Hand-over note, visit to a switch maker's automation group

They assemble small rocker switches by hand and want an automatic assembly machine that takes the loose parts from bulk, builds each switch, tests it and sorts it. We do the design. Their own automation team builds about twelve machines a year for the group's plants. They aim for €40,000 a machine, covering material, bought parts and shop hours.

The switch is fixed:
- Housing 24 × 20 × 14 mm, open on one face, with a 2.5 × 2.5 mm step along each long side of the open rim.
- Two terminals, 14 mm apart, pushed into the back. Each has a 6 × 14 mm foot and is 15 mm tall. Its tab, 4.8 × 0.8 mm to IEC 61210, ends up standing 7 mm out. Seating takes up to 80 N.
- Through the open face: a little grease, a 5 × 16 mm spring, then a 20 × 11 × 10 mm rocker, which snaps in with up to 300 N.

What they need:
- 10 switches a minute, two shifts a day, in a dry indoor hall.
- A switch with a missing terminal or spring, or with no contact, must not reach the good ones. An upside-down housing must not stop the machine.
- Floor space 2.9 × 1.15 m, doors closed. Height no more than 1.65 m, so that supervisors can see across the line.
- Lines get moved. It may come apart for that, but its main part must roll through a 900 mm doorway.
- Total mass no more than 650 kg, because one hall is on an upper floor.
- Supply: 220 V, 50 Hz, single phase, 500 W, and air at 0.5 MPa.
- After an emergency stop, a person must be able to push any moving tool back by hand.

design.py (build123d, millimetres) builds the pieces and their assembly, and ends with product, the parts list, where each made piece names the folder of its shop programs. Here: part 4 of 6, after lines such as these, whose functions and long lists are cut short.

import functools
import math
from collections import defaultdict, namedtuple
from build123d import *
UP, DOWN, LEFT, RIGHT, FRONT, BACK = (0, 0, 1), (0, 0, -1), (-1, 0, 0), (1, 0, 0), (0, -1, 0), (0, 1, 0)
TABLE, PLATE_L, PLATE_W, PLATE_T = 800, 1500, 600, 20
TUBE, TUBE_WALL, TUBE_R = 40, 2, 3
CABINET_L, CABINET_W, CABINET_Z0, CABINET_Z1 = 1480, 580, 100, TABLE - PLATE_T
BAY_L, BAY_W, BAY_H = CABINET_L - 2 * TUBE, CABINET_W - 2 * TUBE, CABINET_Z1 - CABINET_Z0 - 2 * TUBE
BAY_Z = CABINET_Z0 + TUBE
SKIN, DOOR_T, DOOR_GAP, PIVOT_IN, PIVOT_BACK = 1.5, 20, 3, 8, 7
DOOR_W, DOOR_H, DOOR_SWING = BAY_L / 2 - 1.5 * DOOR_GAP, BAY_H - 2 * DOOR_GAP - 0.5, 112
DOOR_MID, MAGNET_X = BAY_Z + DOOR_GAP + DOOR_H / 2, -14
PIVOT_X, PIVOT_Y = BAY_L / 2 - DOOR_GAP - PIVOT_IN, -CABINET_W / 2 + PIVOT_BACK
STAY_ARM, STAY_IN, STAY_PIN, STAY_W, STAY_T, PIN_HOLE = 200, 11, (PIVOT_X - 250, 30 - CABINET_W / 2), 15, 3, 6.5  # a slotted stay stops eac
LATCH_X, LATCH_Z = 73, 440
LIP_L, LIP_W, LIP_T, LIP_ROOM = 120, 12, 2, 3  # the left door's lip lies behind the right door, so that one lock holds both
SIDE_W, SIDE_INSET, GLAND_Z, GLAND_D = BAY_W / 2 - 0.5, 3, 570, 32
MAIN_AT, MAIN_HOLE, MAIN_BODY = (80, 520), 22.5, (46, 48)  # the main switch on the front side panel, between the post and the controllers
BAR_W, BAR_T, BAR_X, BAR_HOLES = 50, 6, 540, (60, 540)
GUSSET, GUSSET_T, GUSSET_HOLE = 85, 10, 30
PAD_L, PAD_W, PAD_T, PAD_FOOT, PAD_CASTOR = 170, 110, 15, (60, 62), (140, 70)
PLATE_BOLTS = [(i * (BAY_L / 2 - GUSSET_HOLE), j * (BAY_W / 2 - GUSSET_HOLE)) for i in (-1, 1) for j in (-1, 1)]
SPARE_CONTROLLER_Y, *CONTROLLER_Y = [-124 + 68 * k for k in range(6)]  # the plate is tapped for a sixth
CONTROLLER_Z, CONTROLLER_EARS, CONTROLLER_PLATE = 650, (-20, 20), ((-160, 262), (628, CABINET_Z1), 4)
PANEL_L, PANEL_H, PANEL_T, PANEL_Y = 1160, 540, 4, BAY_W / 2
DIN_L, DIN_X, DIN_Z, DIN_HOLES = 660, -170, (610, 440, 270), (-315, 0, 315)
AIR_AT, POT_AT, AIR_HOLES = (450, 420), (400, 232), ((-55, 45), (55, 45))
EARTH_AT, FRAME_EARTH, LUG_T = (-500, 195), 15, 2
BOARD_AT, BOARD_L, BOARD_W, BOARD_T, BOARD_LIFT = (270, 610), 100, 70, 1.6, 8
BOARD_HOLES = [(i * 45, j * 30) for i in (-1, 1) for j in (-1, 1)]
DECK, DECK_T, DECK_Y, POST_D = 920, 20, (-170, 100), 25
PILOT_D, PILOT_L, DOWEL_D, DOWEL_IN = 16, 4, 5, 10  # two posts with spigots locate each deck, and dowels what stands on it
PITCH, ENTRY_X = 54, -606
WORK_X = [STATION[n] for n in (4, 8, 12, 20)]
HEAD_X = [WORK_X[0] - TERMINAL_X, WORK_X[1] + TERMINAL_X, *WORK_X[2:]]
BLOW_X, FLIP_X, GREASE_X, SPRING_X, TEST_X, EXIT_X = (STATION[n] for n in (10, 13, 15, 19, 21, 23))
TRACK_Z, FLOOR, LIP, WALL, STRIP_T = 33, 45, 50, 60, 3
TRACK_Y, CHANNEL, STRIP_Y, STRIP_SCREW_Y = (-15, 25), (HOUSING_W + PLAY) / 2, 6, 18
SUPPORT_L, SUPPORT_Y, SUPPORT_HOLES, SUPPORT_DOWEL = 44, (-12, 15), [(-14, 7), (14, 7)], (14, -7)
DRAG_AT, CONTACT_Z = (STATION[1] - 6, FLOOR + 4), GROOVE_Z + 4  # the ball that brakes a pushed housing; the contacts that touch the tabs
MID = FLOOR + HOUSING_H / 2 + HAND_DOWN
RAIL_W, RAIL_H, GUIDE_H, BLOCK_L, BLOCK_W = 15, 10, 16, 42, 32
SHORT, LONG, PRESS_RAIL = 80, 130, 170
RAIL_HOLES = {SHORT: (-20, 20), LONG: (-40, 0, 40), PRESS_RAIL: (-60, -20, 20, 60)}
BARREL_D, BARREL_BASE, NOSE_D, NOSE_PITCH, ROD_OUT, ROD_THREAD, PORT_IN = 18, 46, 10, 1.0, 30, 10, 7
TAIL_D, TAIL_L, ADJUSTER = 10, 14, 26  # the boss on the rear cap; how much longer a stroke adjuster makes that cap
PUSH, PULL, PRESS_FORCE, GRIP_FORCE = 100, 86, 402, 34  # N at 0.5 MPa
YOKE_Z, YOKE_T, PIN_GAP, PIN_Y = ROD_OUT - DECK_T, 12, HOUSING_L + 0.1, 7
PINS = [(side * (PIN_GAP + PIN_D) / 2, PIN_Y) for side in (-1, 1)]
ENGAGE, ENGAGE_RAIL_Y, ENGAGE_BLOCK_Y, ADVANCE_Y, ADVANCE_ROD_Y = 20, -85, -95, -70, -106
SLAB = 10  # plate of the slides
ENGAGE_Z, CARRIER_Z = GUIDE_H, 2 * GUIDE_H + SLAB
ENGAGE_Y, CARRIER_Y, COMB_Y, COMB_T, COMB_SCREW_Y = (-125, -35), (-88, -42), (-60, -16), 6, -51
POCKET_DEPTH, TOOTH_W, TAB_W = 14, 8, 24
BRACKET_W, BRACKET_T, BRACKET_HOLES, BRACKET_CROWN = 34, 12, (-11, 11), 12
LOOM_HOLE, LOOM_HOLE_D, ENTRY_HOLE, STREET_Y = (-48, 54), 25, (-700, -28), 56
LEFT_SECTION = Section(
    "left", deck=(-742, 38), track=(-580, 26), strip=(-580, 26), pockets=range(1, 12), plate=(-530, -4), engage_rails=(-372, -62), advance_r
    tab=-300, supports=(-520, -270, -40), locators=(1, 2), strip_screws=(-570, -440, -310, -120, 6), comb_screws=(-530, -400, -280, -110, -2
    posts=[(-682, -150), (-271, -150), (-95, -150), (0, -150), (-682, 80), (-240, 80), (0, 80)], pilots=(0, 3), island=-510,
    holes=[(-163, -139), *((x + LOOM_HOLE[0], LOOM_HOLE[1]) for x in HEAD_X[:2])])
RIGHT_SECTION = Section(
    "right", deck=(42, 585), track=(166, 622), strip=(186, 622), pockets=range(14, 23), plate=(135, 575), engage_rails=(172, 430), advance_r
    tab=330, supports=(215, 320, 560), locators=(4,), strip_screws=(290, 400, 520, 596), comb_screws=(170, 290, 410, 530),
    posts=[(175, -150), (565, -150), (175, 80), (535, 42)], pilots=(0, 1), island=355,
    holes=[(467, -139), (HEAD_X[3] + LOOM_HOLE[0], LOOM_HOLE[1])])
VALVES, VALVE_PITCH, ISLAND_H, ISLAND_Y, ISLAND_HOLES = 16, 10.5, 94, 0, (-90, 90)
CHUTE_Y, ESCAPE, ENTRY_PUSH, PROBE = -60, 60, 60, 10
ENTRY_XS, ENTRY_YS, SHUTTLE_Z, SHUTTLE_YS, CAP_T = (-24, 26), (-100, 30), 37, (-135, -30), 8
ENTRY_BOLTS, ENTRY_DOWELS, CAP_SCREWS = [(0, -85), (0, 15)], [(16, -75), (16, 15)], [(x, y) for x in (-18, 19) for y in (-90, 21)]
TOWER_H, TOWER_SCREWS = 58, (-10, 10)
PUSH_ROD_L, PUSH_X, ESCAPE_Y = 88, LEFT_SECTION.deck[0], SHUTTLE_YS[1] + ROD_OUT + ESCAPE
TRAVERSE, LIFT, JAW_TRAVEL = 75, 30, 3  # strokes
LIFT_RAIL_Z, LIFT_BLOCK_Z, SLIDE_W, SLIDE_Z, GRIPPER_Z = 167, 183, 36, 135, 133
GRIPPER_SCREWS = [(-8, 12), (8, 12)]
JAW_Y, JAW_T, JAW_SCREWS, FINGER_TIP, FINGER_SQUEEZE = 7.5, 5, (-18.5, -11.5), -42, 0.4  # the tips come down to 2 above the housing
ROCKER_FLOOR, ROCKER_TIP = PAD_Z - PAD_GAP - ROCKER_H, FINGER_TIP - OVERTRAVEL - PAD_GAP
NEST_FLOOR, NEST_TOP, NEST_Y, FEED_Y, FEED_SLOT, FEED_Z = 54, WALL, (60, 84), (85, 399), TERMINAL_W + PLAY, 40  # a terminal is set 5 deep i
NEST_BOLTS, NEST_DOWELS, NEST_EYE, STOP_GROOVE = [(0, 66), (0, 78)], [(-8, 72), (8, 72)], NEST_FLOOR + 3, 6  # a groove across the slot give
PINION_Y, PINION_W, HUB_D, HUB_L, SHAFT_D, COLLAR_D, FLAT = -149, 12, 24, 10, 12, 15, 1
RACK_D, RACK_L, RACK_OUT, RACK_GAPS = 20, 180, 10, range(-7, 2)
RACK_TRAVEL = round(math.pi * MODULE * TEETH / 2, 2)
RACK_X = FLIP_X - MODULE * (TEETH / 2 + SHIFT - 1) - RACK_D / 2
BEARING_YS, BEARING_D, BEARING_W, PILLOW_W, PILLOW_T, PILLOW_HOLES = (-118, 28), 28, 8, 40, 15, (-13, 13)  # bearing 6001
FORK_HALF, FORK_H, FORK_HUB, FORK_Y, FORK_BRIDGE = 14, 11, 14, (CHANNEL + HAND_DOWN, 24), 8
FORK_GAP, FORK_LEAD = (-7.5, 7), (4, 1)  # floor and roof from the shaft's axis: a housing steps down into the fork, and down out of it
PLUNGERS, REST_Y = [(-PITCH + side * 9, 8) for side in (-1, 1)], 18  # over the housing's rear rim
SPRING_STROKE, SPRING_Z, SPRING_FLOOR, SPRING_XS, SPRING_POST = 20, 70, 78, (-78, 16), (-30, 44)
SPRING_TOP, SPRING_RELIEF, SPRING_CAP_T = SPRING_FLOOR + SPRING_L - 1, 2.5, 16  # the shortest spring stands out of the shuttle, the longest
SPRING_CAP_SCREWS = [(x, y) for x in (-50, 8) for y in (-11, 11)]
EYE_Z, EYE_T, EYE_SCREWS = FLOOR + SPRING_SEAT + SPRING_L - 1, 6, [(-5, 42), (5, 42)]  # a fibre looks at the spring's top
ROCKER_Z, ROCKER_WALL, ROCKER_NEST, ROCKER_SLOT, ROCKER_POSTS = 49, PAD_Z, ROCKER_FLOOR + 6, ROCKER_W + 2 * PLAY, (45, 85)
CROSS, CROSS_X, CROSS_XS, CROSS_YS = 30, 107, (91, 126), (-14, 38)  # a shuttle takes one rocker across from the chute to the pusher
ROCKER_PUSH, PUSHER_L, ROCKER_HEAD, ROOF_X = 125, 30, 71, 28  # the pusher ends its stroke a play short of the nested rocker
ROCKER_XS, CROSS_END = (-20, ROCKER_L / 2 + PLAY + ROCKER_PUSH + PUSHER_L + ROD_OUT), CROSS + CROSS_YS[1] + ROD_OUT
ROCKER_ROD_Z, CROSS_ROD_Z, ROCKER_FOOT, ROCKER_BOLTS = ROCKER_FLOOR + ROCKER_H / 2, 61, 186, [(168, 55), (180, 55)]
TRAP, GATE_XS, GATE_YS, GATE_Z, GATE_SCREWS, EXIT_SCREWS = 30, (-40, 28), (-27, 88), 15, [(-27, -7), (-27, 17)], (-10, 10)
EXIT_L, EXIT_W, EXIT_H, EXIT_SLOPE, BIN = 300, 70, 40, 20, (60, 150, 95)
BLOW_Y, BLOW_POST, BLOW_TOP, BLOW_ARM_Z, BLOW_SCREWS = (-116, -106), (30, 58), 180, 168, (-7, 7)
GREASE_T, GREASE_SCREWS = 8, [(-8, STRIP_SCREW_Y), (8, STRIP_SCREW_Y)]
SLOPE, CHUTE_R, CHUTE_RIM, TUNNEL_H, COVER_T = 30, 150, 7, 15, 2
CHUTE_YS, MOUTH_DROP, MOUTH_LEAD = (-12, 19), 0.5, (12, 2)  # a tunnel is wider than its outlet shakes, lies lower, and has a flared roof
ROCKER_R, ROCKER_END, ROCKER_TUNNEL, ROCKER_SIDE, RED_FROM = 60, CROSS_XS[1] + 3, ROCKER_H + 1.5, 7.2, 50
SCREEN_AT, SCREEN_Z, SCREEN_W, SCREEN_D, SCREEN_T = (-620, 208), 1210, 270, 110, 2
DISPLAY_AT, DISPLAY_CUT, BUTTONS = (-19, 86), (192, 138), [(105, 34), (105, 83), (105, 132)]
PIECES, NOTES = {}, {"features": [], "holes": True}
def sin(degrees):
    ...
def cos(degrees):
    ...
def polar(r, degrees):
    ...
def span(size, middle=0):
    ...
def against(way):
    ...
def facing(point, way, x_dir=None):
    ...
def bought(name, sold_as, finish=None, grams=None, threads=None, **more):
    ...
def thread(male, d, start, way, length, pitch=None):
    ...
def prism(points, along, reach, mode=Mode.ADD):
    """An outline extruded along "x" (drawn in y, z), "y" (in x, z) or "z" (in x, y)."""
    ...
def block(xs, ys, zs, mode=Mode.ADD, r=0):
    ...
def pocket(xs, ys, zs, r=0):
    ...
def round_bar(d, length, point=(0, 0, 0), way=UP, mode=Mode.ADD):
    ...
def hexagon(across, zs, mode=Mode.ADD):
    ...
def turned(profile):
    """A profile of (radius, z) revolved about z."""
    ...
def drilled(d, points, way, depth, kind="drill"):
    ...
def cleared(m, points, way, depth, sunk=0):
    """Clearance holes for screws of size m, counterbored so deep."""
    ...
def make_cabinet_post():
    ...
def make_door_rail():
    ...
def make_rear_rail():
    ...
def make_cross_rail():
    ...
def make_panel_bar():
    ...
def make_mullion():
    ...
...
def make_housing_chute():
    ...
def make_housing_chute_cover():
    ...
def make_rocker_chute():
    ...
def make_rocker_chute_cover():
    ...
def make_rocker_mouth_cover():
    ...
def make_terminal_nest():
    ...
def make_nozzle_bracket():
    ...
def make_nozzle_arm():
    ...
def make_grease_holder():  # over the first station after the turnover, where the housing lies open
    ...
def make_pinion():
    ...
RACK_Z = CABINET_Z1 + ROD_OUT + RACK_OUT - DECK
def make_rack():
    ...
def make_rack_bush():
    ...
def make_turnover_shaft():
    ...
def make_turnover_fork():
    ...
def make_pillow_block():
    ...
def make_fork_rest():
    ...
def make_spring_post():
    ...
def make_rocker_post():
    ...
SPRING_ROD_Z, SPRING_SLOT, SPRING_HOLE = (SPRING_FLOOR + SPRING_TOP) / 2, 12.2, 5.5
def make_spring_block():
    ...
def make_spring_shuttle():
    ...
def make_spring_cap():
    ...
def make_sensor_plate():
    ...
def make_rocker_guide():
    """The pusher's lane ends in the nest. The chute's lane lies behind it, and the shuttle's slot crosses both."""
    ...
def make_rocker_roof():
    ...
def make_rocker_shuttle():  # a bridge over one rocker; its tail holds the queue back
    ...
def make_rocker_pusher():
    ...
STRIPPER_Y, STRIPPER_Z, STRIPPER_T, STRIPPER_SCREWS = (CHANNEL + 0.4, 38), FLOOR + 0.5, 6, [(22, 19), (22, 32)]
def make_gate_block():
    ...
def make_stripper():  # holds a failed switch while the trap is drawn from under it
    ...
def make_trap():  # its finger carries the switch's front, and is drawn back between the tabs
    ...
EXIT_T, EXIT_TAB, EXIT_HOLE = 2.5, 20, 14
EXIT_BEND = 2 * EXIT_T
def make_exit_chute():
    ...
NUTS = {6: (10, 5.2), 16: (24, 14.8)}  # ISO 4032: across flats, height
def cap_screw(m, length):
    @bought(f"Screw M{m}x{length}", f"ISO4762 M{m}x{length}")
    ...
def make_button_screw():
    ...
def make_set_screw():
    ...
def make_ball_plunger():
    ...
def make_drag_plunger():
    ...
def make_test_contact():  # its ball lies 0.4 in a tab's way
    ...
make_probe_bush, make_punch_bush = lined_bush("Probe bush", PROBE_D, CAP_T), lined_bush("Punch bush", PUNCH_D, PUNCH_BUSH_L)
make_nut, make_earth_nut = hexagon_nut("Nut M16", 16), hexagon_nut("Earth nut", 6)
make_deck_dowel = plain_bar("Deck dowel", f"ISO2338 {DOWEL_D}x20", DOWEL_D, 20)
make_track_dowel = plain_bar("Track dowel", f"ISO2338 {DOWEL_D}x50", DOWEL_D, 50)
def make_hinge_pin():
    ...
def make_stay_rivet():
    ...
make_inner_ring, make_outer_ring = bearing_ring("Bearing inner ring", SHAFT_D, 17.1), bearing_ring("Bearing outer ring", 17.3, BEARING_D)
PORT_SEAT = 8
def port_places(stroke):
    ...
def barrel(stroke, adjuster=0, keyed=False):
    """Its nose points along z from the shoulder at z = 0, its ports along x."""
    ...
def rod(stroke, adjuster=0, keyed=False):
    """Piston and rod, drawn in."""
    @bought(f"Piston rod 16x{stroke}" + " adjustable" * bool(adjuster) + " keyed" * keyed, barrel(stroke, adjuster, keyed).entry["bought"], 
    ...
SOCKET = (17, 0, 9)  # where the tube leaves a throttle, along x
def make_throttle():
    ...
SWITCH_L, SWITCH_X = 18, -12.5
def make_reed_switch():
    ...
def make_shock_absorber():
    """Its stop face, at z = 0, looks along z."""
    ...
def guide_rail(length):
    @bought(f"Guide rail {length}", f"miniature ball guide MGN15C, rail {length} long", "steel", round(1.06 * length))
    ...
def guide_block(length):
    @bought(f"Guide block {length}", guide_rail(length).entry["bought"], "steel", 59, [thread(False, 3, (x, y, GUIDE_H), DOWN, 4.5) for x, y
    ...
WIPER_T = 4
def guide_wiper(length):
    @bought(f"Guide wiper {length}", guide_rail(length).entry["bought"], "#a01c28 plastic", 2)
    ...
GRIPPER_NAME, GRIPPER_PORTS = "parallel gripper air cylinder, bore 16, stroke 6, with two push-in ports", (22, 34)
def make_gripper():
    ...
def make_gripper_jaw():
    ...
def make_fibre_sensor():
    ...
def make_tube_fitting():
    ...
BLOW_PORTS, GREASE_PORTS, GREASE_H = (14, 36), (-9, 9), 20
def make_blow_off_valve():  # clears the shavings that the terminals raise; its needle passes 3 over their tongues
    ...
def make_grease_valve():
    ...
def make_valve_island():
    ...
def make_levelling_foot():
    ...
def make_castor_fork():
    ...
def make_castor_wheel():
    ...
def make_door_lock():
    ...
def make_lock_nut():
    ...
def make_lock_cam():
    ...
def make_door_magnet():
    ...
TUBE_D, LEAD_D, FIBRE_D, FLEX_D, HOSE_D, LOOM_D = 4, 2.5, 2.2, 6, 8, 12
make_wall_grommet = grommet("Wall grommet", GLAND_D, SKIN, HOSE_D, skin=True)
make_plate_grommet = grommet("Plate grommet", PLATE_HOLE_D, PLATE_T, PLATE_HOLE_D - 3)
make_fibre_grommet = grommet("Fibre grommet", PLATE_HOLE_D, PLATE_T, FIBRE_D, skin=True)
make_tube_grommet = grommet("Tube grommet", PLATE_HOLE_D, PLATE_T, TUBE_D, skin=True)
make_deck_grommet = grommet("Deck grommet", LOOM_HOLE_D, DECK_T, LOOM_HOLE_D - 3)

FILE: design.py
GLAND_L, LEAD_GLAND_L, CORD_HOLES = 28, 18, [polar(6.5, 72 * k) for k in range(len(CONTROLLER_Y))]


def cord_gland(name, sold_as, m, neck, length, across, holes, d, grams):
    @bought(name, sold_as, "black plastic", grams, [thread(True, m, (0, 0, 0), DOWN, neck, 1.5)])
    def make_gland():
        with BuildPart() as gland:
            turned([(0, -neck), (m / 2, -neck), (m / 2, length / 4), (across / 2, length / 3), (across / 2, 0.8 * length), (m / 2 - 2, length), (0, length)])
            hexagon(across, (0, length / 6))
            drilled(d, level(holes, length), UP, length + neck)
        return gland.part
    return make_gland


def gland_nut(name, m, across, h, grams):
    @bought(name, f"lock nut M{m}x1.5", "black plastic", grams, [thread(False, m, (0, 0, 0), DOWN, h, 1.5)])
    def make_lock_ring():
        with BuildPart() as nut:
            hexagon(across, (-h, 0))
            round_bar(m, h, way=DOWN, mode=Mode.SUBTRACT)
        return nut.part
    return make_lock_ring


make_cord_gland = cord_gland("Cord gland", "cable gland M32x1.5 with cord grip, for 8 to 13 mm", GLAND_D, 10, GLAND_L, 38, [(0, 0)], 9, 30)
make_feeder_gland = cord_gland("Feeder gland", "cable gland M32x1.5 with cord grip, for five cords of 6 mm", GLAND_D, 10, GLAND_L, 38, CORD_HOLES, FLEX_D, 30)
make_lead_gland = cord_gland("Lead gland", "cable gland M12x1.5 with cord grip and short thread, for 3 to 6.5 mm", 12, 5.5, LEAD_GLAND_L, 15, [(0, 0)], FLEX_D, 4)
make_gland_nut, make_lead_nut = gland_nut("Gland nut", GLAND_D, 41, 6, 6), gland_nut("Lead nut", 12, 15, 3, 1)
make_main_nut = gland_nut("Main switch nut", 22, 28, 4, 3)
MAIN_NAME = "two-pole main switch 230 V 25 A for a 22 mm hole, with earth terminal, shrouded terminals and a handle that a padlock holds off"
MAIN_BEAD = (17.2, 1, (0, 0, -9), DOWN)  # round the handle's spigot; it catches in a groove in the switch


@bought("Main switch handle", MAIN_NAME, "black plastic", 60, [thread(True, 22, (0, 0, 0), DOWN, 6, 1.5)])
def make_main_handle():
    with BuildPart() as handle:
        block(span(60), span(60), (0, 6), r=3)
        round_bar(44, 20)
        block(span(12), span(40), (20, 36), r=3)
        round_bar(22, 6, way=DOWN)
        round_bar(16, 12, way=DOWN)
        round_bar(*MAIN_BEAD)
    return handle.part


@bought("Main switch", MAIN_NAME, "#55585e plastic", 90)
def make_main_switch():  # snaps on the handle's spigot, behind the nut
    with BuildPart() as switch:
        block(span(MAIN_BODY[0]), span(MAIN_BODY[1]), (-57, -7))
        round_bar(16, 5, (0, 0, -7), DOWN, Mode.SUBTRACT)
        round_bar(*MAIN_BEAD, Mode.SUBTRACT)
    return switch.part


@bought("Earth lug", "earth ring lug M6 with serrated lock washer, for 2.5 mm2", "brass", 3)
def make_earth_lug():
    with BuildPart() as lug:
        round_bar(12, LUG_T)
        block((0, 18), span(6), (0, LUG_T))
        block((10, 18), span(6), (0, 6), r=1)
        round_bar(6.4, LUG_T, mode=Mode.SUBTRACT)
    return lug.part


@bought("Earth stud", "ISO4762 M6x14", "brass")
def make_earth_stud():
    return cap_screw(6, 14)()


@bought("Earth screw", "ISO4762 M6x8", "brass")
def make_earth_screw():
    return cap_screw(6, 8)()


CONTROLLER_SIZE = (62, 105, 48)


@bought("Feeder controller", "vibratory feeder controller 220 V 5 A, fused, two outputs of 40 to 120 Hz", "#b9bbb8 paint", 450)
def make_feeder_controller():
    w, h, d = CONTROLLER_SIZE
    with BuildPart() as box:
        block(span(w), (0, h), (0, d))
        block(span(w), (-18, 0), (0, 2))
        cleared(4, [(x, -10, 2) for x in CONTROLLER_EARS], UP, 2)
    return box.part


@bought("Controller knob", make_feeder_controller.entry["bought"], "black plastic", 15)
def make_controller_knob():
    with BuildPart() as knob:
        turned([(0, 0), (15, 0), (15, 3), (11, 4), (10, 16), (0, 16)])
    return knob.part


@bought("Controller switch", make_feeder_controller.entry["bought"], "#b02020 plastic", 5)
def make_controller_switch():
    with BuildPart() as rocker:
        prism([(-10, 0), (10, 0), (10, 8), (-10, 3)], "x", span(14))
    return rocker.part


DISPLAY_NAME = "7-inch touch screen 24 V 6 W with panel clamps"


@bought("Touch screen", DISPLAY_NAME, "#303236 plastic", 520)
def make_touch_screen():
    w, h = DISPLAY_CUT
    with BuildPart() as screen:
        block(span(204), span(148), (-6, 0), r=3)
        pocket(span(160), span(104), (-6, -4))
        block(span(w - 1), span(h - 1), (0, 30), r=2)
        for x in (-60, 60):
            prism([(y, z) for y, z in ((-h / 2 - 0.6, SCREEN_T), (h / 2 + 0.6, SCREEN_T), (h / 2 - 1, 10), (1 - h / 2, 10))], "x", span(12, x))
    return screen.part


@bought("Screen glass", DISPLAY_NAME, "#565a66 plastic", 60)
def make_screen_glass():
    with BuildPart() as glass:
        block(span(160), span(104), (-5, -4))
    return glass.part


def push_button(name, colour, contacts):
    @bought(name, f"rectangular push button 16 mm, 24 V 3 A, {contacts}", colour, 9, [thread(True, 16, (0, 0, SCREEN_T), UP, 10, 1)])
    def make_push_button():
        with BuildPart() as button:
            block(span(24), span(18), (-7, 0), r=1)
            block(span(20), span(14), (-10, -7), r=1)
            round_bar(16, 28)
        return button.part
    return make_push_button


make_stop_button = push_button("Red button", "#c8202a plastic", "latching, two break contacts")
make_start_button = push_button("Green button", "#13804a plastic", "two make contacts")


@bought("Button nut", "panel nut M16x1", "black plastic", 1, [thread(False, 16, (0, 0, 0), UP, 4, 1)])
def make_button_nut():
    with BuildPart() as nut:
        hexagon(19, (0, 4))
        round_bar(16, 4, mode=Mode.SUBTRACT)
    return nut.part


DIN_H = 7.5


@bought("Mounting rail", f"top-hat rail 35x7.5, EN 60715, {DIN_L} long", "zinc steel", 220)
def make_mounting_rail():
    side = [(13.5, 0), (13.5, DIN_H - 1), (17.5, DIN_H - 1), (17.5, DIN_H), (12.5, DIN_H), (12.5, 1)]
    with BuildPart() as rail:
        prism(side + [(-y, z) for y, z in side[::-1]], "x", span(DIN_L))
        cleared(4, [(x, 0, 1) for x in DIN_HOLES], UP, 1)
    return rail.part


def rail_device(name, sold_as, size, colour, grams):
    """A unit that clips on the top-hat rail, with a terminal shoulder above and below."""
    w, h, d = size

    @bought(name, sold_as, colour, grams)
    def make_device():
        side = [(17.5, 0), (17.5, -1), (17, -1), (17.5, -3), (h / 2, -3), (h / 2, d - 16), (h / 2 - 14, d - 16), (h / 2 - 14, d)]
        with BuildPart() as device:
            prism(side + [(-y, z) for y, z in side[::-1]], "x", span(w))
        return device.part
    make_device.size = size
    return make_device


make_breaker = rail_device("Main breaker", "two-pole RCBO 230 V 6 A 30 mA", (36, 84, 68), "white plastic", 220)
make_power_supply = rail_device("Power supply", "rail power supply 230 V to 24 V 5 A 120 W", (40, 124, 110), "aluminium", 600)
make_contactor = rail_device("Contactor", "contactor 230 V 9 A, coil 24 V", (45, 78, 86), "#55585e plastic", 330)
make_safety_relay = rail_device("Safety relay", "two-channel safety relay 24 V with monitored reset, three 6 A contacts", (23, 100, 110), "#e2b81c plastic", 200)
make_plc = rail_device("Controller", "programmable controller 24 V, 80 inputs, 48 transistor outputs 0.5 A", (285, 90, 80), "#3a3d44 plastic", 1200)
make_amplifiers = rail_device("Fibre amplifiers", "bank of five fibre amplifiers 24 V", (50, 72, 34), "black plastic", 200)
make_mains_terminals = rail_device("Mains terminals", "terminal strip 230 V 20 A with earth terminals", (90, 52, 44), "#8d9096 plastic", 180)
make_signal_terminals = rail_device("Signal terminals", "terminal strip 24 V, 72 ways", (230, 52, 44), "#8d9096 plastic", 520)


@bought("Air unit", "filter regulator with gauge, pressure switch, soft-start dump valve 24 V and four-way outlet block, G1/4, 0.5 MPa", "#4a4d52 paint", 900)
def make_air_unit():
    with BuildPart() as unit:
        block(span(130), (35, 55), (0, 3))
        block(span(120), (-20, 36), (0, 50), r=3)
        round_bar(38, 80, (25, -20, 27), FRONT)
        round_bar(32, 36, (25, 36, 27), BACK)
        round_bar(40, 18, (25, 8, 50))
        cleared(4, level(AIR_HOLES, 3), UP, 3)
    return unit.part


@bought("Grease pot", "grease pressure pot 0.5 l with wall bracket", "aluminium", 850)
def make_grease_pot():
    with BuildPart() as pot:
        block(span(130), (35, 55), (0, 3))
        block(span(30), (35, 55), (0, 10))
        round_bar(70, 140, (0, 70, 40), FRONT)
        cleared(4, level(AIR_HOLES, 3), UP, 3)
    return pot.part


@bought("Jet valve", "in-line throttle for 4 mm tube", "black plastic", 9)
def make_jet_valve():
    with BuildPart() as valve:
        round_bar(10, 36, (-18, 0, 0), RIGHT)
        round_bar(10, 12, way=DOWN)
        round_bar(6, 24, way=DOWN)
        round_bar(4.2, 36, (-18, 0, 0), RIGHT, Mode.SUBTRACT)
    return valve.part


@bought("Board spacer", "hexagon spacer M3x8, male and female", "brass", 2, [thread(True, 3, (0, 0, 0), DOWN, 4), thread(False, 3, (0, 0, BOARD_LIFT), DOWN, 6)])
def make_board_spacer():
    with BuildPart() as post:
        hexagon(5.5, (0, BOARD_LIFT))
        round_bar(3, 4, way=DOWN)
        round_bar(3, 6, (0, 0, BOARD_LIFT), DOWN, Mode.SUBTRACT)
    return post.part


# ---------------------------------------------------------------- assembly helpers

PLACES, BODIES = defaultdict(list), defaultdict(list, frame=[])
JOINS, JOINTS, STOPS, LOOPS, COUPLES, SPRINGS, DRIVES, TOOLS, CABLES = [], [], [], [], [], [], [], [], []
AIR, SIGNALS = {}, {}  # by joint: where its tubes and its switches' leads begin


def placed(make):
    return [at * make() for at in PLACES[make.name]]


class Unit:
    """Pieces that are put together in order, in coordinates of their own."""

    def __init__(self, name, at=Pos(), body="frame", steps=None):
        self.name, self.frame, self.body, self.steps = name, at, body, [] if steps is None else steps

    def at(self, place=Pos(), body=None):
        """The same sequence of steps, from another origin or on another body."""
        return Unit(self.name, self.frame * place, body or self.body, self.steps)

    def aside(self, name, place=Pos(), body=None):
        """A group that is built on the bench first."""
        return Unit(name, self.frame * place, body or self.body)

    def point(self, point):
        return [round(v, 3) for v in (self.frame * Pos(*point)).position]

    def way(self, way):
        return [round(v, 5) for v in (self.frame * Pos(*way)).position - self.frame.position]

    def copy(self, make, at=Pos(), body=None):
        PIECES[make.name] = make.entry
        PLACES[make.name].append(self.frame * at)
        name = f"{make.name}-{len(PLACES[make.name])}"
        BODIES[body or self.body].append(name)
        return name

    def step(self, copies, way, travel=150, **more):
        straight = {} if "path" in more else {"from": self.way(way), "travel": travel}
        self.steps.append({"put": copies, **straight, **more})
        return copies

    def put(self, make, at=Pos(), way=UP, **more):
        return self.step([self.copy(make, at)], way, **more)[0]

    def put_all(self, make, places, way=UP, **more):
        return self.step([self.copy(make, at) for at in places], way, **more)

    def screw_in(self, make, points, way, travel=20):
        return self.put_all(make, [facing(p, way) for p in points], way, travel=travel)

    def screws(self, m, length, points, way, singly=False):
        for batch in [[p] for p in points] if singly else [points]:
            self.screw_in(cap_screw(m, length), batch, way, length + 2 * m)

    def take(self, group, way=UP, **more):
        self.steps.append({"group": group.name, "steps": group.steps})
        self.step(["@" + group.name], way, **more)

    def end(self, point, way=None):
        return [self.body, self.point(point), way and self.way(way)]

    def joint(self, name, kind, point, way, limits=None, **more):
        """The body of that name moves on this unit's body."""
        JOINTS.append({"name": name, "type": kind, "on": self.body, "moves": name, "at": self.point(point), "axis": self.way(way), **({"range": list(limits)} if limits else {}), **more})
        return self.at(body=name)

    def rail(self, length, at):
        """A ball guide's rail with its screws."""
        on = self.at(at)
        on.put(guide_rail(length))
        on.screws(3, 12, [(x, 0, RAIL_H - 4.5) for x in RAIL_HOLES[length]], UP)

    def carriage(self, length, at, way=RIGHT):
        on, reach = self.at(at), (BLOCK_L - WIPER_T) / 2
        on.step([on.copy(guide_block(length)), *(on.copy(guide_wiper(length), Pos(x, 0, 0)) for x in (-reach, reach))], way)

    def throttles(self, joint, seats, out, tube):
        self.put_all(make_throttle, [facing(p, out, tube) for p in seats], out)
        AIR[joint] = [self.end(Vector(p) + Vector(out) * SOCKET[2] + Vector(tube) * SOCKET[0], tube) for p in seats]

    def cylinder(self, joint, stroke, shoulder, way, ports, tube, out=0, speed=200, force=PUSH, leads=None, adjuster=0, keyed=False, used=None):
        """A round cylinder, screwed in by its nose, with its rod out by so much; then its switches and throttles.
        used: the rod's least and most extension, where outside stops end its travel; the switches are clamped there."""
        on = self.at(facing(shoulder, way, ports))
        pair_of = on.step([on.copy(barrel(stroke, adjuster, keyed)), on.copy(rod(stroke, adjuster, keyed), Pos(0, 0, out), joint)], DOWN)
        least, most = used or (0, stroke)
        side, switches = self.at(facing(shoulder, way, against(leads) if leads else ports)), [Pos(0, 0, most - stroke - 20), Pos(0, 0, least - stroke - 26) * Rot(180, 0, 0)]
        for at in switches:
            JOINS.append([side.put(make_reed_switch, at, DOWN, travel=BARREL_BASE + stroke + adjuster + TAIL_L), pair_of[0], "clamp"])
        SIGNALS[joint] = [side.at(at).end((SWITCH_X - 3.4, 0, SWITCH_L / 2), LEFT) for at in switches]
        self.throttles(joint, [Vector(shoulder) + Vector(way) * z + Vector(ports) * PORT_SEAT for z in port_places(stroke + adjuster)], ports, tube)
        drive(joint, pair_of, force, speed)
        return pair_of


def drive(joint, by, force, speed):
    DRIVES.append({"joint": joint, "by": by, "rated": force, "peak": round(force * 1.2, 1), "speed": speed})  # peak: at 0.6 MPa


def stop(joint, at, between):
    STOPS.append({"joint": joint, "at": at, "between": list(between)})


def air_axis(unit, name, stroke, shoulder, way, ports, tube, out=0, **more):
    """A slide that runs from end to end of its cylinder."""
    unit.joint(name, "slide", shoulder, way, (-out, stroke - out))
    pair_of = unit.cylinder(name, stroke, shoulder, way, ports, tube, out, **more)
    stop(name, -out, pair_of)
    stop(name, stroke - out, pair_of)


def press(copies, into):
    JOINS.extend([copy, into, "press"] for copy in copies)


def weld(copy, *others):
    JOINS.extend([copy, other, "weld"] for other in others)
    return copy


# ---------------------------------------------------------------- the machine, in order of assembly

ALONG_X, ALONG_Y, UPRIGHT = Rot(0, 90, 0), Rot(-90, 0, 0), Rot(90, 0, 0)  # the last: a sheet's z looks to the front


def fit_feet(unit, points, under):
    """Levelling feet, each with its lock nut against the plate that it screws into."""
    unit.put_all(make_nut, [Pos(x, y, under - NUTS[16][1]) for x, y in points], DOWN)
    unit.put_all(make_levelling_foot, [Pos(x, y, 0) for x, y in points], DOWN)


def build_cabinet(machine):
    # MIG welded in a jig, then powder coated
    x, y, low, high = (CABINET_L - TUBE) / 2, (CABINET_W - TUBE) / 2, CABINET_Z0 + TUBE / 2, CABINET_Z1 - TUBE / 2
    shell, posts, rails, cross = machine.aside("cabinet"), {}, {}, {}
    for i in (-1, 1):
        for j in (-1, 1):
            posts[i, j] = shell.put(make_cabinet_post, Pos(i * x, j * y, CABINET_Z0))
        for z in (low, high):
            cross[i, z] = weld(shell.put(make_cross_rail, Pos(i * x, -BAY_W / 2, z) * ALONG_Y, (i, 0, 0)), posts[i, -1], posts[i, 1])
        if i < 0:
            for j, make in ((-1, make_door_rail), (1, make_rear_rail)):
                for z in (low, high):
                    rails[j, z] = weld(shell.put(make, facing((-BAY_L / 2, j * y, z), RIGHT, BACK), RIGHT), posts[-1, j])
    for (j, z), rail in rails.items():
        weld(rail, posts[1, j])
    for i in (-1, 1):
        for j in (-1, 1):
            same = i * j > 0
            pad = facing((i * CABINET_L / 2, j * CABINET_W / 2, CABINET_Z0 - PAD_T * same), UP if same else DOWN, (-i, 0, 0))
            weld(shell.put(make_foot_pad, pad, DOWN), posts[i, j], rails[j, low], cross[i, low])
    weld(shell.put(make_floor_panel, Pos(0, 0, BAY_Z - 6)), rails[-1, low], rails[1, low], cross[-1, low], cross[1, low])
    bars = [weld(shell.put(make, Pos(u, v + BAR_T, BAY_Z) * UPRIGHT, (0, j, 0)), rails[j, low], rails[j, high])
            for make, u, v, j in ((make_mullion, 0, DOOR_T - CABINET_W / 2, -1), (make_panel_bar, -BAR_X, PANEL_Y, 1), (make_panel_bar, BAR_X, PANEL_Y, 1))]
    weld(shell.put(make_rear_panel, Pos(0, CABINET_W / 2 - SIDE_INSET, BAY_Z + BAY_H / 2) * UPRIGHT, BACK), rails[1, low], rails[1, high], posts[-1, 1], posts[1, 1])
    sides = {(i, j): facing((i * (CABINET_L / 2 - SIDE_INSET - SKIN), j * (BAY_W - SIDE_W) / 2, BAY_Z), (i, 0, 0), (0, i, 0)) for i, j in posts}
    panels = {(i, j): weld(shell.put(make_front_side_panel if i == j == -1 else make_side_panel, at, (i, 0, 0)), posts[i, j], cross[i, low], cross[i, high]) for (i, j), at in sides.items()}
    ys, zs, t = CONTROLLER_PLATE
    weld(shell.put(make_controller_plate, facing((-CABINET_L / 2 - t, 0, zs[0]), RIGHT, BACK), LEFT), cross[-1, high], posts[-1, 1])
    for i, j in posts:
        same = i * j > 0
        gusset = facing((i * BAY_L / 2, j * BAY_W / 2, CABINET_Z1 - GUSSET_T * same), UP if same else DOWN, (-i, 0, 0))
        weld(shell.put(make_corner_gusset, gusset), rails[j, high], cross[i, high])
    fit_feet(shell, [(i * (CABINET_L / 2 - PAD_FOOT[0]), j * (CABINET_W / 2 - PAD_FOOT[1])) for i, j in posts], CABINET_Z0 - PAD_T)
    for i, j in posts:
        at = Pos(i * (CABINET_L / 2 - PAD_CASTOR[0]), j * (CABINET_W / 2 - PAD_CASTOR[1]), CABINET_Z0 - PAD_T) * Rot(0, 0, 90 + 90 * i)
        shell.step([shell.copy(make_castor_fork, at), shell.copy(make_castor_wheel, at)], DOWN)
    machine.take(shell)
    for side, at in sides.items():
        hole = machine.at(at * Pos(0, GLAND_Z - BAY_Z, 0))
        if side[1] > 0:
            hole.put(make_cord_gland if side[0] > 0 else make_feeder_gland, Pos(0, 0, SKIN))
            hole.put(make_gland_nut, way=DOWN)
        elif side[0] > 0:
            JOINS.append([hole.put(make_wall_grommet, Pos(0, 0, SKIN)), panels[side], "snap"])
        else:
            hole = machine.at(at * Pos(*MAIN_AT, SKIN))
            handle = hole.put(make_main_handle)
            hole.put(make_main_nut, Pos(0, 0, -SKIN), DOWN)
            JOINS.append([hole.put(make_main_switch, way=DOWN), handle, "snap"])
    for y in CONTROLLER_Y:
        box = machine.at(facing((-CABINET_L / 2 - t, y, CONTROLLER_Z), LEFT, FRONT))
        box.step([box.copy(make_feeder_controller), box.copy(make_controller_knob, Pos(0, 72, CONTROLLER_SIZE[2])), box.copy(make_controller_switch, Pos(0, 28, CONTROLLER_SIZE[2]))], UP)
        box.screw_in(make_button_screw, [(u, -10, 2) for u in CONTROLLER_EARS], UP)
    return bars[0], rails[-1, low], rails[-1, high]


def hang_doors(machine, mullion, sill, lintel):
    machine.screw_in(make_door_magnet, [(MAGNET_X, DOOR_T - CABINET_W / 2, BAY_Z + z) for z in BAR_HOLES], FRONT)
    for i, name, make in ((-1, "left door", make_left_door), (1, "right door", make_right_door)):
        hinge = (i * PIVOT_X, PIVOT_Y, BAY_Z)
        machine.put(make_door_washer, Pos(*hinge), FRONT)
        leaf_of = machine.joint(name, "hinge", hinge, (0, 0, i), (0, DOOR_SWING), holds_by="hand").aside(name)
        panel = leaf_of.put(make, facing((i * (DOOR_W + DOOR_GAP) / 2, -CABINET_W / 2, DOOR_MID), BACK, RIGHT), FRONT)
        rivet, way = (Vector(i * v.X, v.Y) for v in stay_line(0))
        seat, pin = (rivet.X, rivet.Y, BAY_Z + DOOR_GAP + SKIN), (i * STAY_PIN[0], STAY_PIN[1], CABINET_Z0)
        stay = leaf_of.joint(f"{name} stay", "hinge", seat, UP).put(make_door_stay, facing(seat, UP, way), travel=20)
        leaf_of.put(make_stay_rivet, Pos(*seat) * Pos(0, 0, 5 - SKIN), travel=20)
        LOOPS.append({"between": [f"{name} stay", "frame"], "type": "slot", "at": [*pin[:2], seat[2]], "axis": UP, "along": machine.way(way.normalized())})
        if i < 0:
            weld(leaf_of.put(make_door_lip, Pos((LIP_W - DOOR_GAP) / 2, DOOR_T - CABINET_W / 2, DOOR_MID) * UPRIGHT, RIGHT), panel)
        else:
            lock = leaf_of.at(Pos(LATCH_X, -CABINET_W / 2, LATCH_Z) * UPRIGHT)
            barrel_of = lock.put(make_door_lock)
            lock.put(make_lock_nut, Pos(0, 0, -SKIN), DOWN)
        machine.take(leaf_of, FRONT)
        machine.put(make_door_washer, Pos(*hinge[:2], DOOR_MID + DOOR_H / 2), FRONT)
        stop(name, 0, (panel, mullion))
        pins = [machine.put(make_hinge_pin, Pos(*at[:2], CABINET_Z0), path=[[0, 0, 60], [-i * 120, 120, 0], [0, 0, 700]]) for at in (hinge, pin)]
        JOINS.extend([copy, sill, "press"] for copy in pins)
        stop(name, DOOR_SWING, (stay, pins[1]))
        JOINS.append([machine.put(make_hinge_pin, Pos(*hinge[:2], CABINET_Z1 - 50)), lintel, "press"])
    cam = machine.at(lock.frame, "door lock").put(make_lock_cam, way=DOWN)
    lock.joint("door lock", "hinge", (0, 0, 0), UP, (0, 90), holds_by=[cam, barrel_of])
    for name, first in (("right door", {}), ("left door", {"right door": 45})):
        next(joint for joint in JOINTS if joint["name"] == name)["after"] = {"door lock": 90, **first}


DEVICES = [(make_breaker, 0, -440), (make_power_supply, 0, -360), (make_contactor, 0, -270), (make_safety_relay, 0, -100),
           (make_plc, 1, -325), (make_amplifiers, 1, 0), (make_mains_terminals, 2, -400), (make_signal_terminals, 2, 10)]  # with their rail and x
PANEL_FRAME = Pos(0, PANEL_Y - PANEL_T, 0) * UPRIGHT  # x across, y up, z off the panel's face


def build_panel(machine):
    panel = machine.aside("back panel", PANEL_FRAME)
    panel.put(make_back_panel, Pos(0, BAY_Z + BAY_H / 2, -PANEL_T))
    rails = panel.put_all(make_mounting_rail, [Pos(DIN_X, z, 0) for z in DIN_Z])
    panel.screw_in(make_button_screw, [(DIN_X + x, z, 1) for x in DIN_HOLES for z in DIN_Z], UP)
    for make, row, x in DEVICES:
        JOINS.append([panel.put(make, Pos(x, DIN_Z[row], DIN_H)), rails[row], "snap"])
    for make, at in ((make_air_unit, AIR_AT), (make_grease_pot, POT_AT)):
        panel.put(make, Pos(*at, 0))
        panel.screw_in(make_button_screw, level(shifted(AIR_HOLES, at), 3), UP)
    panel.screw_in(make_earth_stud, [(*EARTH_AT, -PANEL_T)], DOWN)
    panel.put(make_earth_lug, Pos(*EARTH_AT, 0))
    panel.put(make_earth_nut, Pos(*EARTH_AT, LUG_T))
    panel.screw_in(make_board_spacer, level(shifted(BOARD_HOLES, BOARD_AT), 0), UP)
    panel.put(make_supply_board, Pos(*BOARD_AT, BOARD_LIFT))
    panel.screws(3, 6, level(shifted(BOARD_HOLES, BOARD_AT), BOARD_LIFT + BOARD_T), UP)
    bar = machine.at(PANEL_FRAME * Pos(-BAR_X, BAY_Z + FRAME_EARTH, -PANEL_T))
    bar.put(make_earth_lug)
    bar.screw_in(make_earth_screw, [(0, 0, LUG_T)], UP)
    machine.take(panel, path=[[0, -140, 0], [0, 0, 800]])
    machine.at(PANEL_FRAME).screws(6, 10, [(i * BAR_X, BAY_Z + z, 0) for i in (-1, 1) for z in BAR_HOLES], UP)


def line_holes(unit, plate, make, points):
    JOINS.extend([copy, plate, "snap"] for copy in unit.put_all(make, [Pos(*p) for p in points], travel=40))


def build_table(machine):
    table, posts = machine.aside("table"), [*LEFT_SECTION.posts, *RIGHT_SECTION.posts, *VIBRATOR_FEET]
    plate = table.put(make_top_plate, Pos(0, 0, CABINET_Z1))
    for make, holes in ((make_fibre_grommet, FIBRE_HOLES), (make_tube_grommet, [GREASE_HOLE]), (make_plate_grommet, [SCREEN_AT])):
        line_holes(table, plate, make, level(holes, TABLE))
    table.put_all(make_pilot_post, [Pos(x, y, TABLE) for x, y in PILOT_POSTS])
    table.put_all(make_deck_post, [Pos(x, y, TABLE) for x, y in posts if (x, y) not in PILOT_POSTS])
    table.screws(8, 35, level(posts, CABINET_Z1), DOWN)
    table.cylinder("rack", 100, (RACK_X, PINION_Y, CABINET_Z1), UP, BACK, RIGHT, RACK_OUT, leads=RIGHT, used=(RACK_OUT, RACK_OUT + RACK_TRAVEL))
    machine.take(table, travel=200)
    machine.screws(10, 20, level(PLATE_BOLTS, TABLE - 10.5), UP)


def build_transfer(on, section):
    """The engage slide, which carries the advance slide and its comb."""
    engage, advance = f"{section.name} engage", f"{section.name} advance"
    for x in section.engage_rails:
        on.rail(SHORT, Pos(x, ENGAGE_RAIL_Y, 0) * Rot(0, 0, 90))
        on.at(body=engage).carriage(SHORT, Pos(x, ENGAGE_BLOCK_Y, 0) * Rot(0, 0, 90), LEFT)
    slide_of, top = on.aside(engage, body=engage), ENGAGE_Z + SLAB
    slide_of.put(make_left_engage_plate if section is LEFT_SECTION else make_right_engage_plate, Pos(0, 0, ENGAGE_Z))
    if section is LEFT_SECTION:
        slide_of.put(make_nozzle_bracket, Pos(BLOW_X, 0, 0))
        slide_of.screws(5, 16, level(BLOW_BOLTS, ENGAGE_Z + SUNK), DOWN)
    on.take(slide_of)
    slide_of, comb_of = on.at(body=engage), on.at(body=advance)
    slide_of.screws(3, 10, level(engage_holes(section), top - 3.5), UP)
    air_axis(on, engage, ENGAGE, (section.supports[1], SUPPORT_Y[1], ENGAGE_Z + SLAB / 2), FRONT, LEFT, BACK, ENGAGE, speed=150, force=PULL, leads=RIGHT)
    for x, way in zip(section.advance_rails, (RIGHT, LEFT)):
        slide_of.rail(LONG, Pos(x, ADVANCE_Y, top))
        comb_of.carriage(LONG, Pos(x - PITCH / 2, ADVANCE_Y, top), against(way) if x < 0 else LEFT)
    bar = comb_of.put(make_left_comb_carrier if section is LEFT_SECTION else make_right_comb_carrier, Pos(0, 0, CARRIER_Z))
    comb_of.screws(3, 10, level(carrier_holes(section), CARRIER_Z + SLAB - 3.5), UP)
    comb_of.put(make_left_comb if section is LEFT_SECTION else make_right_comb, Pos(0, 0, CARRIER_Z + SLAB))
    comb_of.screws(4, 14, [(x, COMB_SCREW_Y, CARRIER_Z + SLAB + COMB_T) for x in section.comb_screws], UP)
    brackets, rod_z = advance_brackets(section), top + ADVANCE_H
    shoulder, bench = (brackets[0] + BRACKET_T / 2, ADVANCE_ROD_Y, rod_z), slide_of.aside(advance)
    for unit, x in zip((bench, slide_of), brackets):
        unit.put(make_advance_bracket, Pos(x, ADVANCE_ROD_Y, top) * Rot(0, 0, 90))
    slide_of.joint(advance, "slide", shoulder, RIGHT, (0, PITCH))
    stop(advance, PITCH, bench.cylinder(advance, 60, shoulder, LEFT, FRONT, UP, PITCH, force=PULL, leads=UP, used=(0, PITCH)))
    slide_of.take(bench, path=[[ROD_THREAD + 2, 0, 0], [0, 0, 150]])
    slide_of.screws(5, 40, [(*p, rod_z + BRACKET_CROWN) for x in brackets for p in pair((x, ADVANCE_ROD_Y), BRACKET_HOLES, "y")], UP)
    absorber = slide_of.put(make_shock_absorber, facing((section.tab - TAB_W, ADVANCE_ROD_Y, rod_z), RIGHT), LEFT, travel=30)
    stop(advance, 0, (bar, absorber))
    if section is LEFT_SECTION:
        nozzle = slide_of.at(Pos(BLOW_X, 0, 0))
        nozzle.put(make_nozzle_arm, way=BACK)
        nozzle.screws(5, 20, [(x, BLOW_Y[0], BLOW_ARM_Z) for x in BLOW_SCREWS], FRONT)
        nozzle.put(make_blow_off_valve, Pos(0, -ENGAGE, BLOW_ARM_Z + 8))
        AIR["blow-off"] = [nozzle.end((x, -ENGAGE, BLOW_ARM_Z + 44), UP) for x in BLOW_PORTS]


FIBRES = []


def fibre(unit, point, way):
    unit.screw_in(make_fibre_sensor, [point], way)
    FIBRES.append(unit.end(Vector(point) + Vector(way) * 10, way))


def build_entry(on, bolts):
    entry = on.at(Pos(ENTRY_X, 0, 0))
    entry.put(make_entry_block)
    chute = entry.at(Pos(0, CHUTE_Y, 0))
    chute.put(make_housing_chute)
    on.screws(5, 25, level(bolts["entry"], SUNK - DECK_T), DOWN)
    chute.put(make_housing_chute_cover, Pos(0, CHUTE_YS[0], 0) * UPRIGHT, FRONT)
    chute.screws(3, 8, [(x, CHUTE_YS[0] - COVER_T, z) for x, z in HOUSING_COVER_SCREWS], FRONT)
    chute.throttles("jet", [JET_SEAT], UNDER_CHUTE, (-cos(SLOPE), 0, sin(SLOPE)))
    entry.at(body="escapement").put(make_entry_shuttle)
    cap = entry.aside("entry cap", Pos(0, 0, WALL))
    plate = cap.put(make_entry_cap)
    press([cap.put(make_probe_bush, Pos(0, CHUTE_Y, 0))], plate)
    cap.put(make_probe_tower, Pos(0, CHUTE_Y, CAP_T))
    cap.screws(4, 12, level(pair((0, CHUTE_Y), TOWER_SCREWS), 4.5), DOWN)
    air_axis(cap, "probe", PROBE, (0, CHUTE_Y, CAP_T + TOWER_H), DOWN, RIGHT, BACK, speed=100, adjuster=ADJUSTER)
    cap.at(body="probe").put(make_probe_pin, facing((0, CHUTE_Y, CAP_T + TOWER_H - ROD_OUT), DOWN), DOWN)
    fibre(cap, (0, 0, CAP_T), UP)
    entry.take(cap)
    entry.screws(4, 16, level(CAP_SCREWS, WALL + CAP_T), UP)
    on.at(body="entry pusher").put(make_push_rod, facing((PUSH_X + ROD_OUT, 0, ENTRY_ROD_Z), RIGHT), LEFT)
    on.put_all(make_entry_bracket, [Pos(PUSH_X + BRACKET_T / 2, 0, 0) * Rot(0, 0, 90), Pos(ENTRY_X, ESCAPE_Y - BRACKET_T / 2, 0)])
    on.screws(5, 70, level(ENTRY_BRACKETS, ENTRY_ROD_Z + BRACKET_CROWN), UP)
    air_axis(on, "entry pusher", ENTRY_PUSH, (PUSH_X, 0, ENTRY_ROD_Z), RIGHT, UP, RIGHT)
    JOINTS[-1]["after"] = {"escapement": -ESCAPE}
    air_axis(on, "escapement", ESCAPE, (ENTRY_X, ESCAPE_Y, ENTRY_ROD_Z), FRONT, UP, RIGHT, ESCAPE, force=PULL)
    on.put_all(make_terminal_nest, [Pos(x, 0, 0) for x in HEAD_X[:2]])
    on.screws(5, 25, level(bolts["nests"], SUNK - DECK_T), DOWN)
    for x in HEAD_X[:2]:
        fibre(on, (x, NEST_Y[0], NEST_EYE), FRONT)


TURNOVER = {}

def build_right_stations(on, bolts, plate):
    JOINS.append([on.put(make_rack_bush, Pos(RACK_X, PINION_Y, 0)), plate, "press"])
    unit = on.aside("turnover", Pos(FLIP_X, 0, 0))
    turning = unit.joint("turnover", "hinge", (0, 0, MID), BACK, (0, 180))
    shaft = turning.put(make_turnover_shaft, facing((0, 0, MID), BACK, LEFT), BACK)
    TURNOVER["fork"] = turning.put(make_turnover_fork, Pos(0, 0, MID), BACK)
    turning.screw_in(make_ball_plunger, level(PLUNGERS, MID + FORK_GAP[1]), UP)
    turning.screw_in(make_set_screw, [(0, sum(FORK_Y) / 2, MID + COLLAR_D / 2 - FLAT + 8)], UP)
    for y, middle, way, turn in zip(BEARING_YS, PILLOW_YS, (FRONT, BACK), (0, 180)):
        at = facing((0, y, MID), way)
        inner, outer = unit.step([turning.copy(make_inner_ring, at), unit.copy(make_outer_ring, at)], way)
        JOINS.extend([[inner, shaft, "press"], [outer, unit.put(make_pillow_block, Pos(0, middle, 0) * Rot(0, 0, turn), way), "press"]])
    TURNOVER["rest"] = on.put(make_fork_rest, Pos(FLIP_X + PITCH, REST_Y, 0))
    on.take(unit)
    on.screws(5, 25, level(bolts["pillows"], SUNK - DECK_T), DOWN)

    spring = on.at(Pos(SPRING_X, 0, 0))
    spring.put(make_spring_post, Pos(*SPRING_POST, 0))
    spring.put(make_spring_block)
    on.screws(5, 95, level(bolts["spring"], SUNK - DECK_T), DOWN)
    spring.at(body="spring shuttle").put(make_spring_shuttle)
    # The stroke adjusters are set and locked with the spring's pocket over the drop hole, and the rocker's in the pusher's lane
    air_axis(spring, "spring shuttle", SPRING_STROKE, (SPRING_XS[0], 0, SPRING_ROD_Z), RIGHT, BACK, UP, leads=UP, adjuster=ADJUSTER)
    spring.put(make_spring_cap, Pos(0, 0, SPRING_TOP))
    spring.screws(4, 25, level(SPRING_CAP_SCREWS, SPRING_TOP + SPRING_CAP_T), UP)
    spring.screw_in(make_tube_fitting, [(-SPRING_STROKE, 0, SPRING_TOP + SPRING_CAP_T)], UP)

    rocker = on.aside("rocker feed", Pos(HEAD_X[3], TRAVERSE, 0))
    rocker.put(make_rocker_guide)
    chute = rocker.at(Pos(0, CROSS, 0))
    chute.put(make_rocker_chute)
    chute.screws(4, 30, [(x, ROCKER_SIDE + CHUTE_RIM, z) for x, z in ROCKER_BOLTS], BACK)
    for make, screws in ((make_rocker_chute_cover, ROCKER_COVER_SCREWS), (make_rocker_mouth_cover, LEAD_COVER_SCREWS)):
        chute.put(make, Pos(0, -ROCKER_SIDE, 0) * UPRIGHT, FRONT)
        chute.screws(3, 8, [(x, -ROCKER_SIDE - COVER_T, z) for x, z in screws], FRONT)
    rocker.at(body="rocker pusher").put(make_rocker_pusher, Pos(ROCKER_XS[1] - ROD_OUT, 0, 0))
    air_axis(rocker, "rocker pusher", ROCKER_PUSH, (ROCKER_XS[1], 0, ROCKER_ROD_Z), LEFT, UP, FRONT, speed=350, adjuster=ADJUSTER)
    rocker.at(body="rocker shuttle").put(make_rocker_shuttle, Pos(0, CROSS, 0))
    air_axis(rocker, "rocker shuttle", CROSS, (CROSS_X, CROSS_END, CROSS_ROD_Z), FRONT, RIGHT, DOWN, leads=DOWN, adjuster=ADJUSTER)
    fibre(rocker, (ROCKER_XS[0], 0, ROCKER_FLOOR + 3), LEFT)

    gate = on.at(Pos(EXIT_X, 0, 0))
    gate.put(make_gate_block, way=DOWN)
    gate.screws(5, 25, level(GATE_SCREWS, GATE_Z), DOWN)
    gate.at(body="reject trap").put(make_trap, way=FRONT)
    air_axis(gate, "reject trap", TRAP, (0, GATE_YS[1], (TRACK_Z + FLOOR) / 2), FRONT, RIGHT, DOWN, TRAP, force=PULL, leads=DOWN)
    gate.put(make_stripper, Pos(0, 0, STRIPPER_Z))
    gate.screws(4, 14, level(STRIPPER_SCREWS, STRIPPER_Z + STRIPPER_T), UP)
    gate.put(make_exit_chute, Pos(GATE_XS[1] + EXIT_BEND, 0, GATE_Z + 14 - EXIT_HOLE) * Rot(0, EXIT_SLOPE, 0) * Pos(0, 0, -EXIT_BEND), RIGHT)
    gate.screws(4, 10, [(GATE_XS[1] + EXIT_T, y, GATE_Z + 14) for y in EXIT_SCREWS], RIGHT)
    on.put_all(make_rocker_post, [Pos(HEAD_X[3] + x, TRAVERSE, 0) * Rot(0, 0, 90) for x in ROCKER_POSTS])
    on.take(rocker)
    on.put(make_rocker_roof, Pos(HEAD_X[3], TRAVERSE, ROCKER_WALL))
    on.screws(5, 75, level(shifted(ROCKER_SCREWS, (HEAD_X[3], TRAVERSE)), ROCKER_WALL + COVER_T), UP)


def fit_grease_valve(on):
    grease, top = on.at(Pos(GREASE_X, 0, WALL + STRIP_T)), GREASE_T + GREASE_H - 6
    grease.put(make_grease_holder)
    grease.screws(4, 20, level(GREASE_SCREWS, GREASE_T), UP)
    grease.put(make_grease_valve, Pos(0, 0, GREASE_T))
    *AIR["grease"], AIR["grease line"] = [grease.end((x, 16, top), BACK) for x in (*GREASE_PORTS, 0)]


def fit_provers(on):
    """What proves a switch: a fibre for its spring, and two contacts that try it from tab to tab."""
    eye, face = on.at(Pos(SPRING_X, 0, 0)), TRACK_Y[1] + EYE_T
    eye.put(make_sensor_plate, way=BACK)
    eye.screws(4, 12, [(x, face, z) for x, z in EYE_SCREWS], BACK)
    fibre(eye, (0, face, EYE_Z), BACK)
    on.screw_in(make_test_contact, CONTACTS, BACK, travel=30)
    AIR["test"], SIGNALS["test"] = [None, None], [on.end((x, y + 10, z), BACK) for x, y, z in CONTACTS]


def build_deck(machine, section):
    left, bolts = section is LEFT_SECTION, deck_bolts(section)
    on = machine.aside(f"{section.name} deck", Pos(0, 0, DECK))
    plate = on.put(make_left_deck if left else make_right_deck, Pos(0, 0, -DECK_T))
    line_holes(on, plate, make_deck_grommet, level(section.holes, 0))
    if left:
        line_holes(on, plate, make_plate_grommet, level([ENTRY_HOLE], 0))
    for make, points in zip((make_track_dowel, make_deck_dowel), deck_dowels(section)):
        press(on.put_all(make, [Pos(x, y, -DOWEL_IN) for x, y in points]), plate)
    on.put_all(make_track_support, [Pos(x, 0, 0) for x in section.supports])
    for number in section.locators:
        name, x = f"locator {number}", WORK_X[number - 1]
        air_axis(on, name, PROBE, (x, 0, -DECK_T), UP, RIGHT, BACK, speed=100, adjuster=ADJUSTER)
        bench = on.aside(name, Pos(x, 0, YOKE_Z), name)
        yoke = bench.put(make_locator_yoke)
        press(bench.put_all(make_locating_pin, [Pos(*p, 0) for p in PINS]), yoke)
        on.take(bench)
    on.put(make_left_track if left else make_right_track)
    on.screws(5, 55, level(bolts["track"], SUNK - DECK_T), DOWN)
    on.put(make_left_cover_strip if left else make_right_cover_strip, Pos(0, 0, WALL))
    on.screws(4, 10, [(x, STRIP_SCREW_Y, WALL + STRIP_T) for x in section.strip_screws], UP)
    build_transfer(on, section)
    if left:
        on.screw_in(make_drag_plunger, [(DRAG_AT[0], CHANNEL, DRAG_AT[1])], BACK)
        build_entry(on, bolts)
    else:
        fit_provers(on)
        build_right_stations(on, bolts, plate)
        fit_grease_valve(on)
    on.put(make_valve_island, Pos(section.island, ISLAND_Y, -DECK_T), DOWN)
    on.screws(5, 16, level(pair((section.island, ISLAND_Y), ISLAND_HOLES), -DECK_T - 8), DOWN)
    machine.take(on)
    machine.screws(8, 35, level(section.posts, DECK), UP)


def finish_turnover(machine):
    on = machine.at(Pos(0, 0, DECK))
    on.joint("rack", "slide", (RACK_X, PINION_Y, 0), UP, (0, RACK_TRAVEL))
    rack = on.at(body="rack").put(make_rack, Pos(RACK_X, PINION_Y, RACK_Z))
    turning = on.at(Pos(FLIP_X, 0, MID), "turnover")
    pinion = turning.put(make_pinion, Pos(0, PINION_Y + PINION_W / 2, 0) * UPRIGHT, FRONT)
    turning.screw_in(make_set_screw, [(0, PINION_Y - PINION_W / 2 - HUB_L / 2, SHAFT_D / 2 - FLAT + 8)], UP)
    COUPLES.append({"follows": "turnover", "drive": "rack", "ratio": 180 / RACK_TRAVEL, "between": [pinion, rack]})
    stop("turnover", 180, (TURNOVER["fork"], TURNOVER["rest"]))
    stop("turnover", 0, (TURNOVER["fork"], TURNOVER["anvil"]))


def build_gripper(on, name, make_finger):
    """The gripper on its slide, with its two fingers."""
    hand, jaws = on.aside(f"{name} gripper", Pos(0, TRAVERSE, GRIPPER_Z)), {f"{name} rear jaw": Rot(), f"{name} front jaw": Rot(0, 0, 180)}
    body, *moving = hand.step([hand.copy(make_gripper), *(hand.copy(make_gripper_jaw, at, jaw) for jaw, at in jaws.items())], UP)
    for (jaw, at), copy in zip(jaws.items(), moving):
        side = hand.at(at).joint(jaw, "slide", (0, JAW_Y, -3), FRONT, (0, JAW_TRAVEL))
        side.put(make_finger, way=BACK)
        side.screws(3, 10, [(0, JAW_Y + 2 * JAW_T, z) for z in JAW_SCREWS], BACK)
        drive(jaw, [body, copy], GRIP_FORCE, 60)
    on.take(hand, LEFT)
    on.screws(4, 30, [(-9, TRAVERSE + y, GRIPPER_Z + z) for y, z in GRIPPER_SCREWS], LEFT)
    AIR[f"{name} gripper"] = [hand.end((-21, y, z), LEFT) for y, z in zip((-9, 9), GRIPPER_PORTS)]
    TOOLS.append({"on": body, "at": hand.point((0, 0, FINGER_TIP)), "payload_kg": 0.05})


HEAD_UNITS = {}
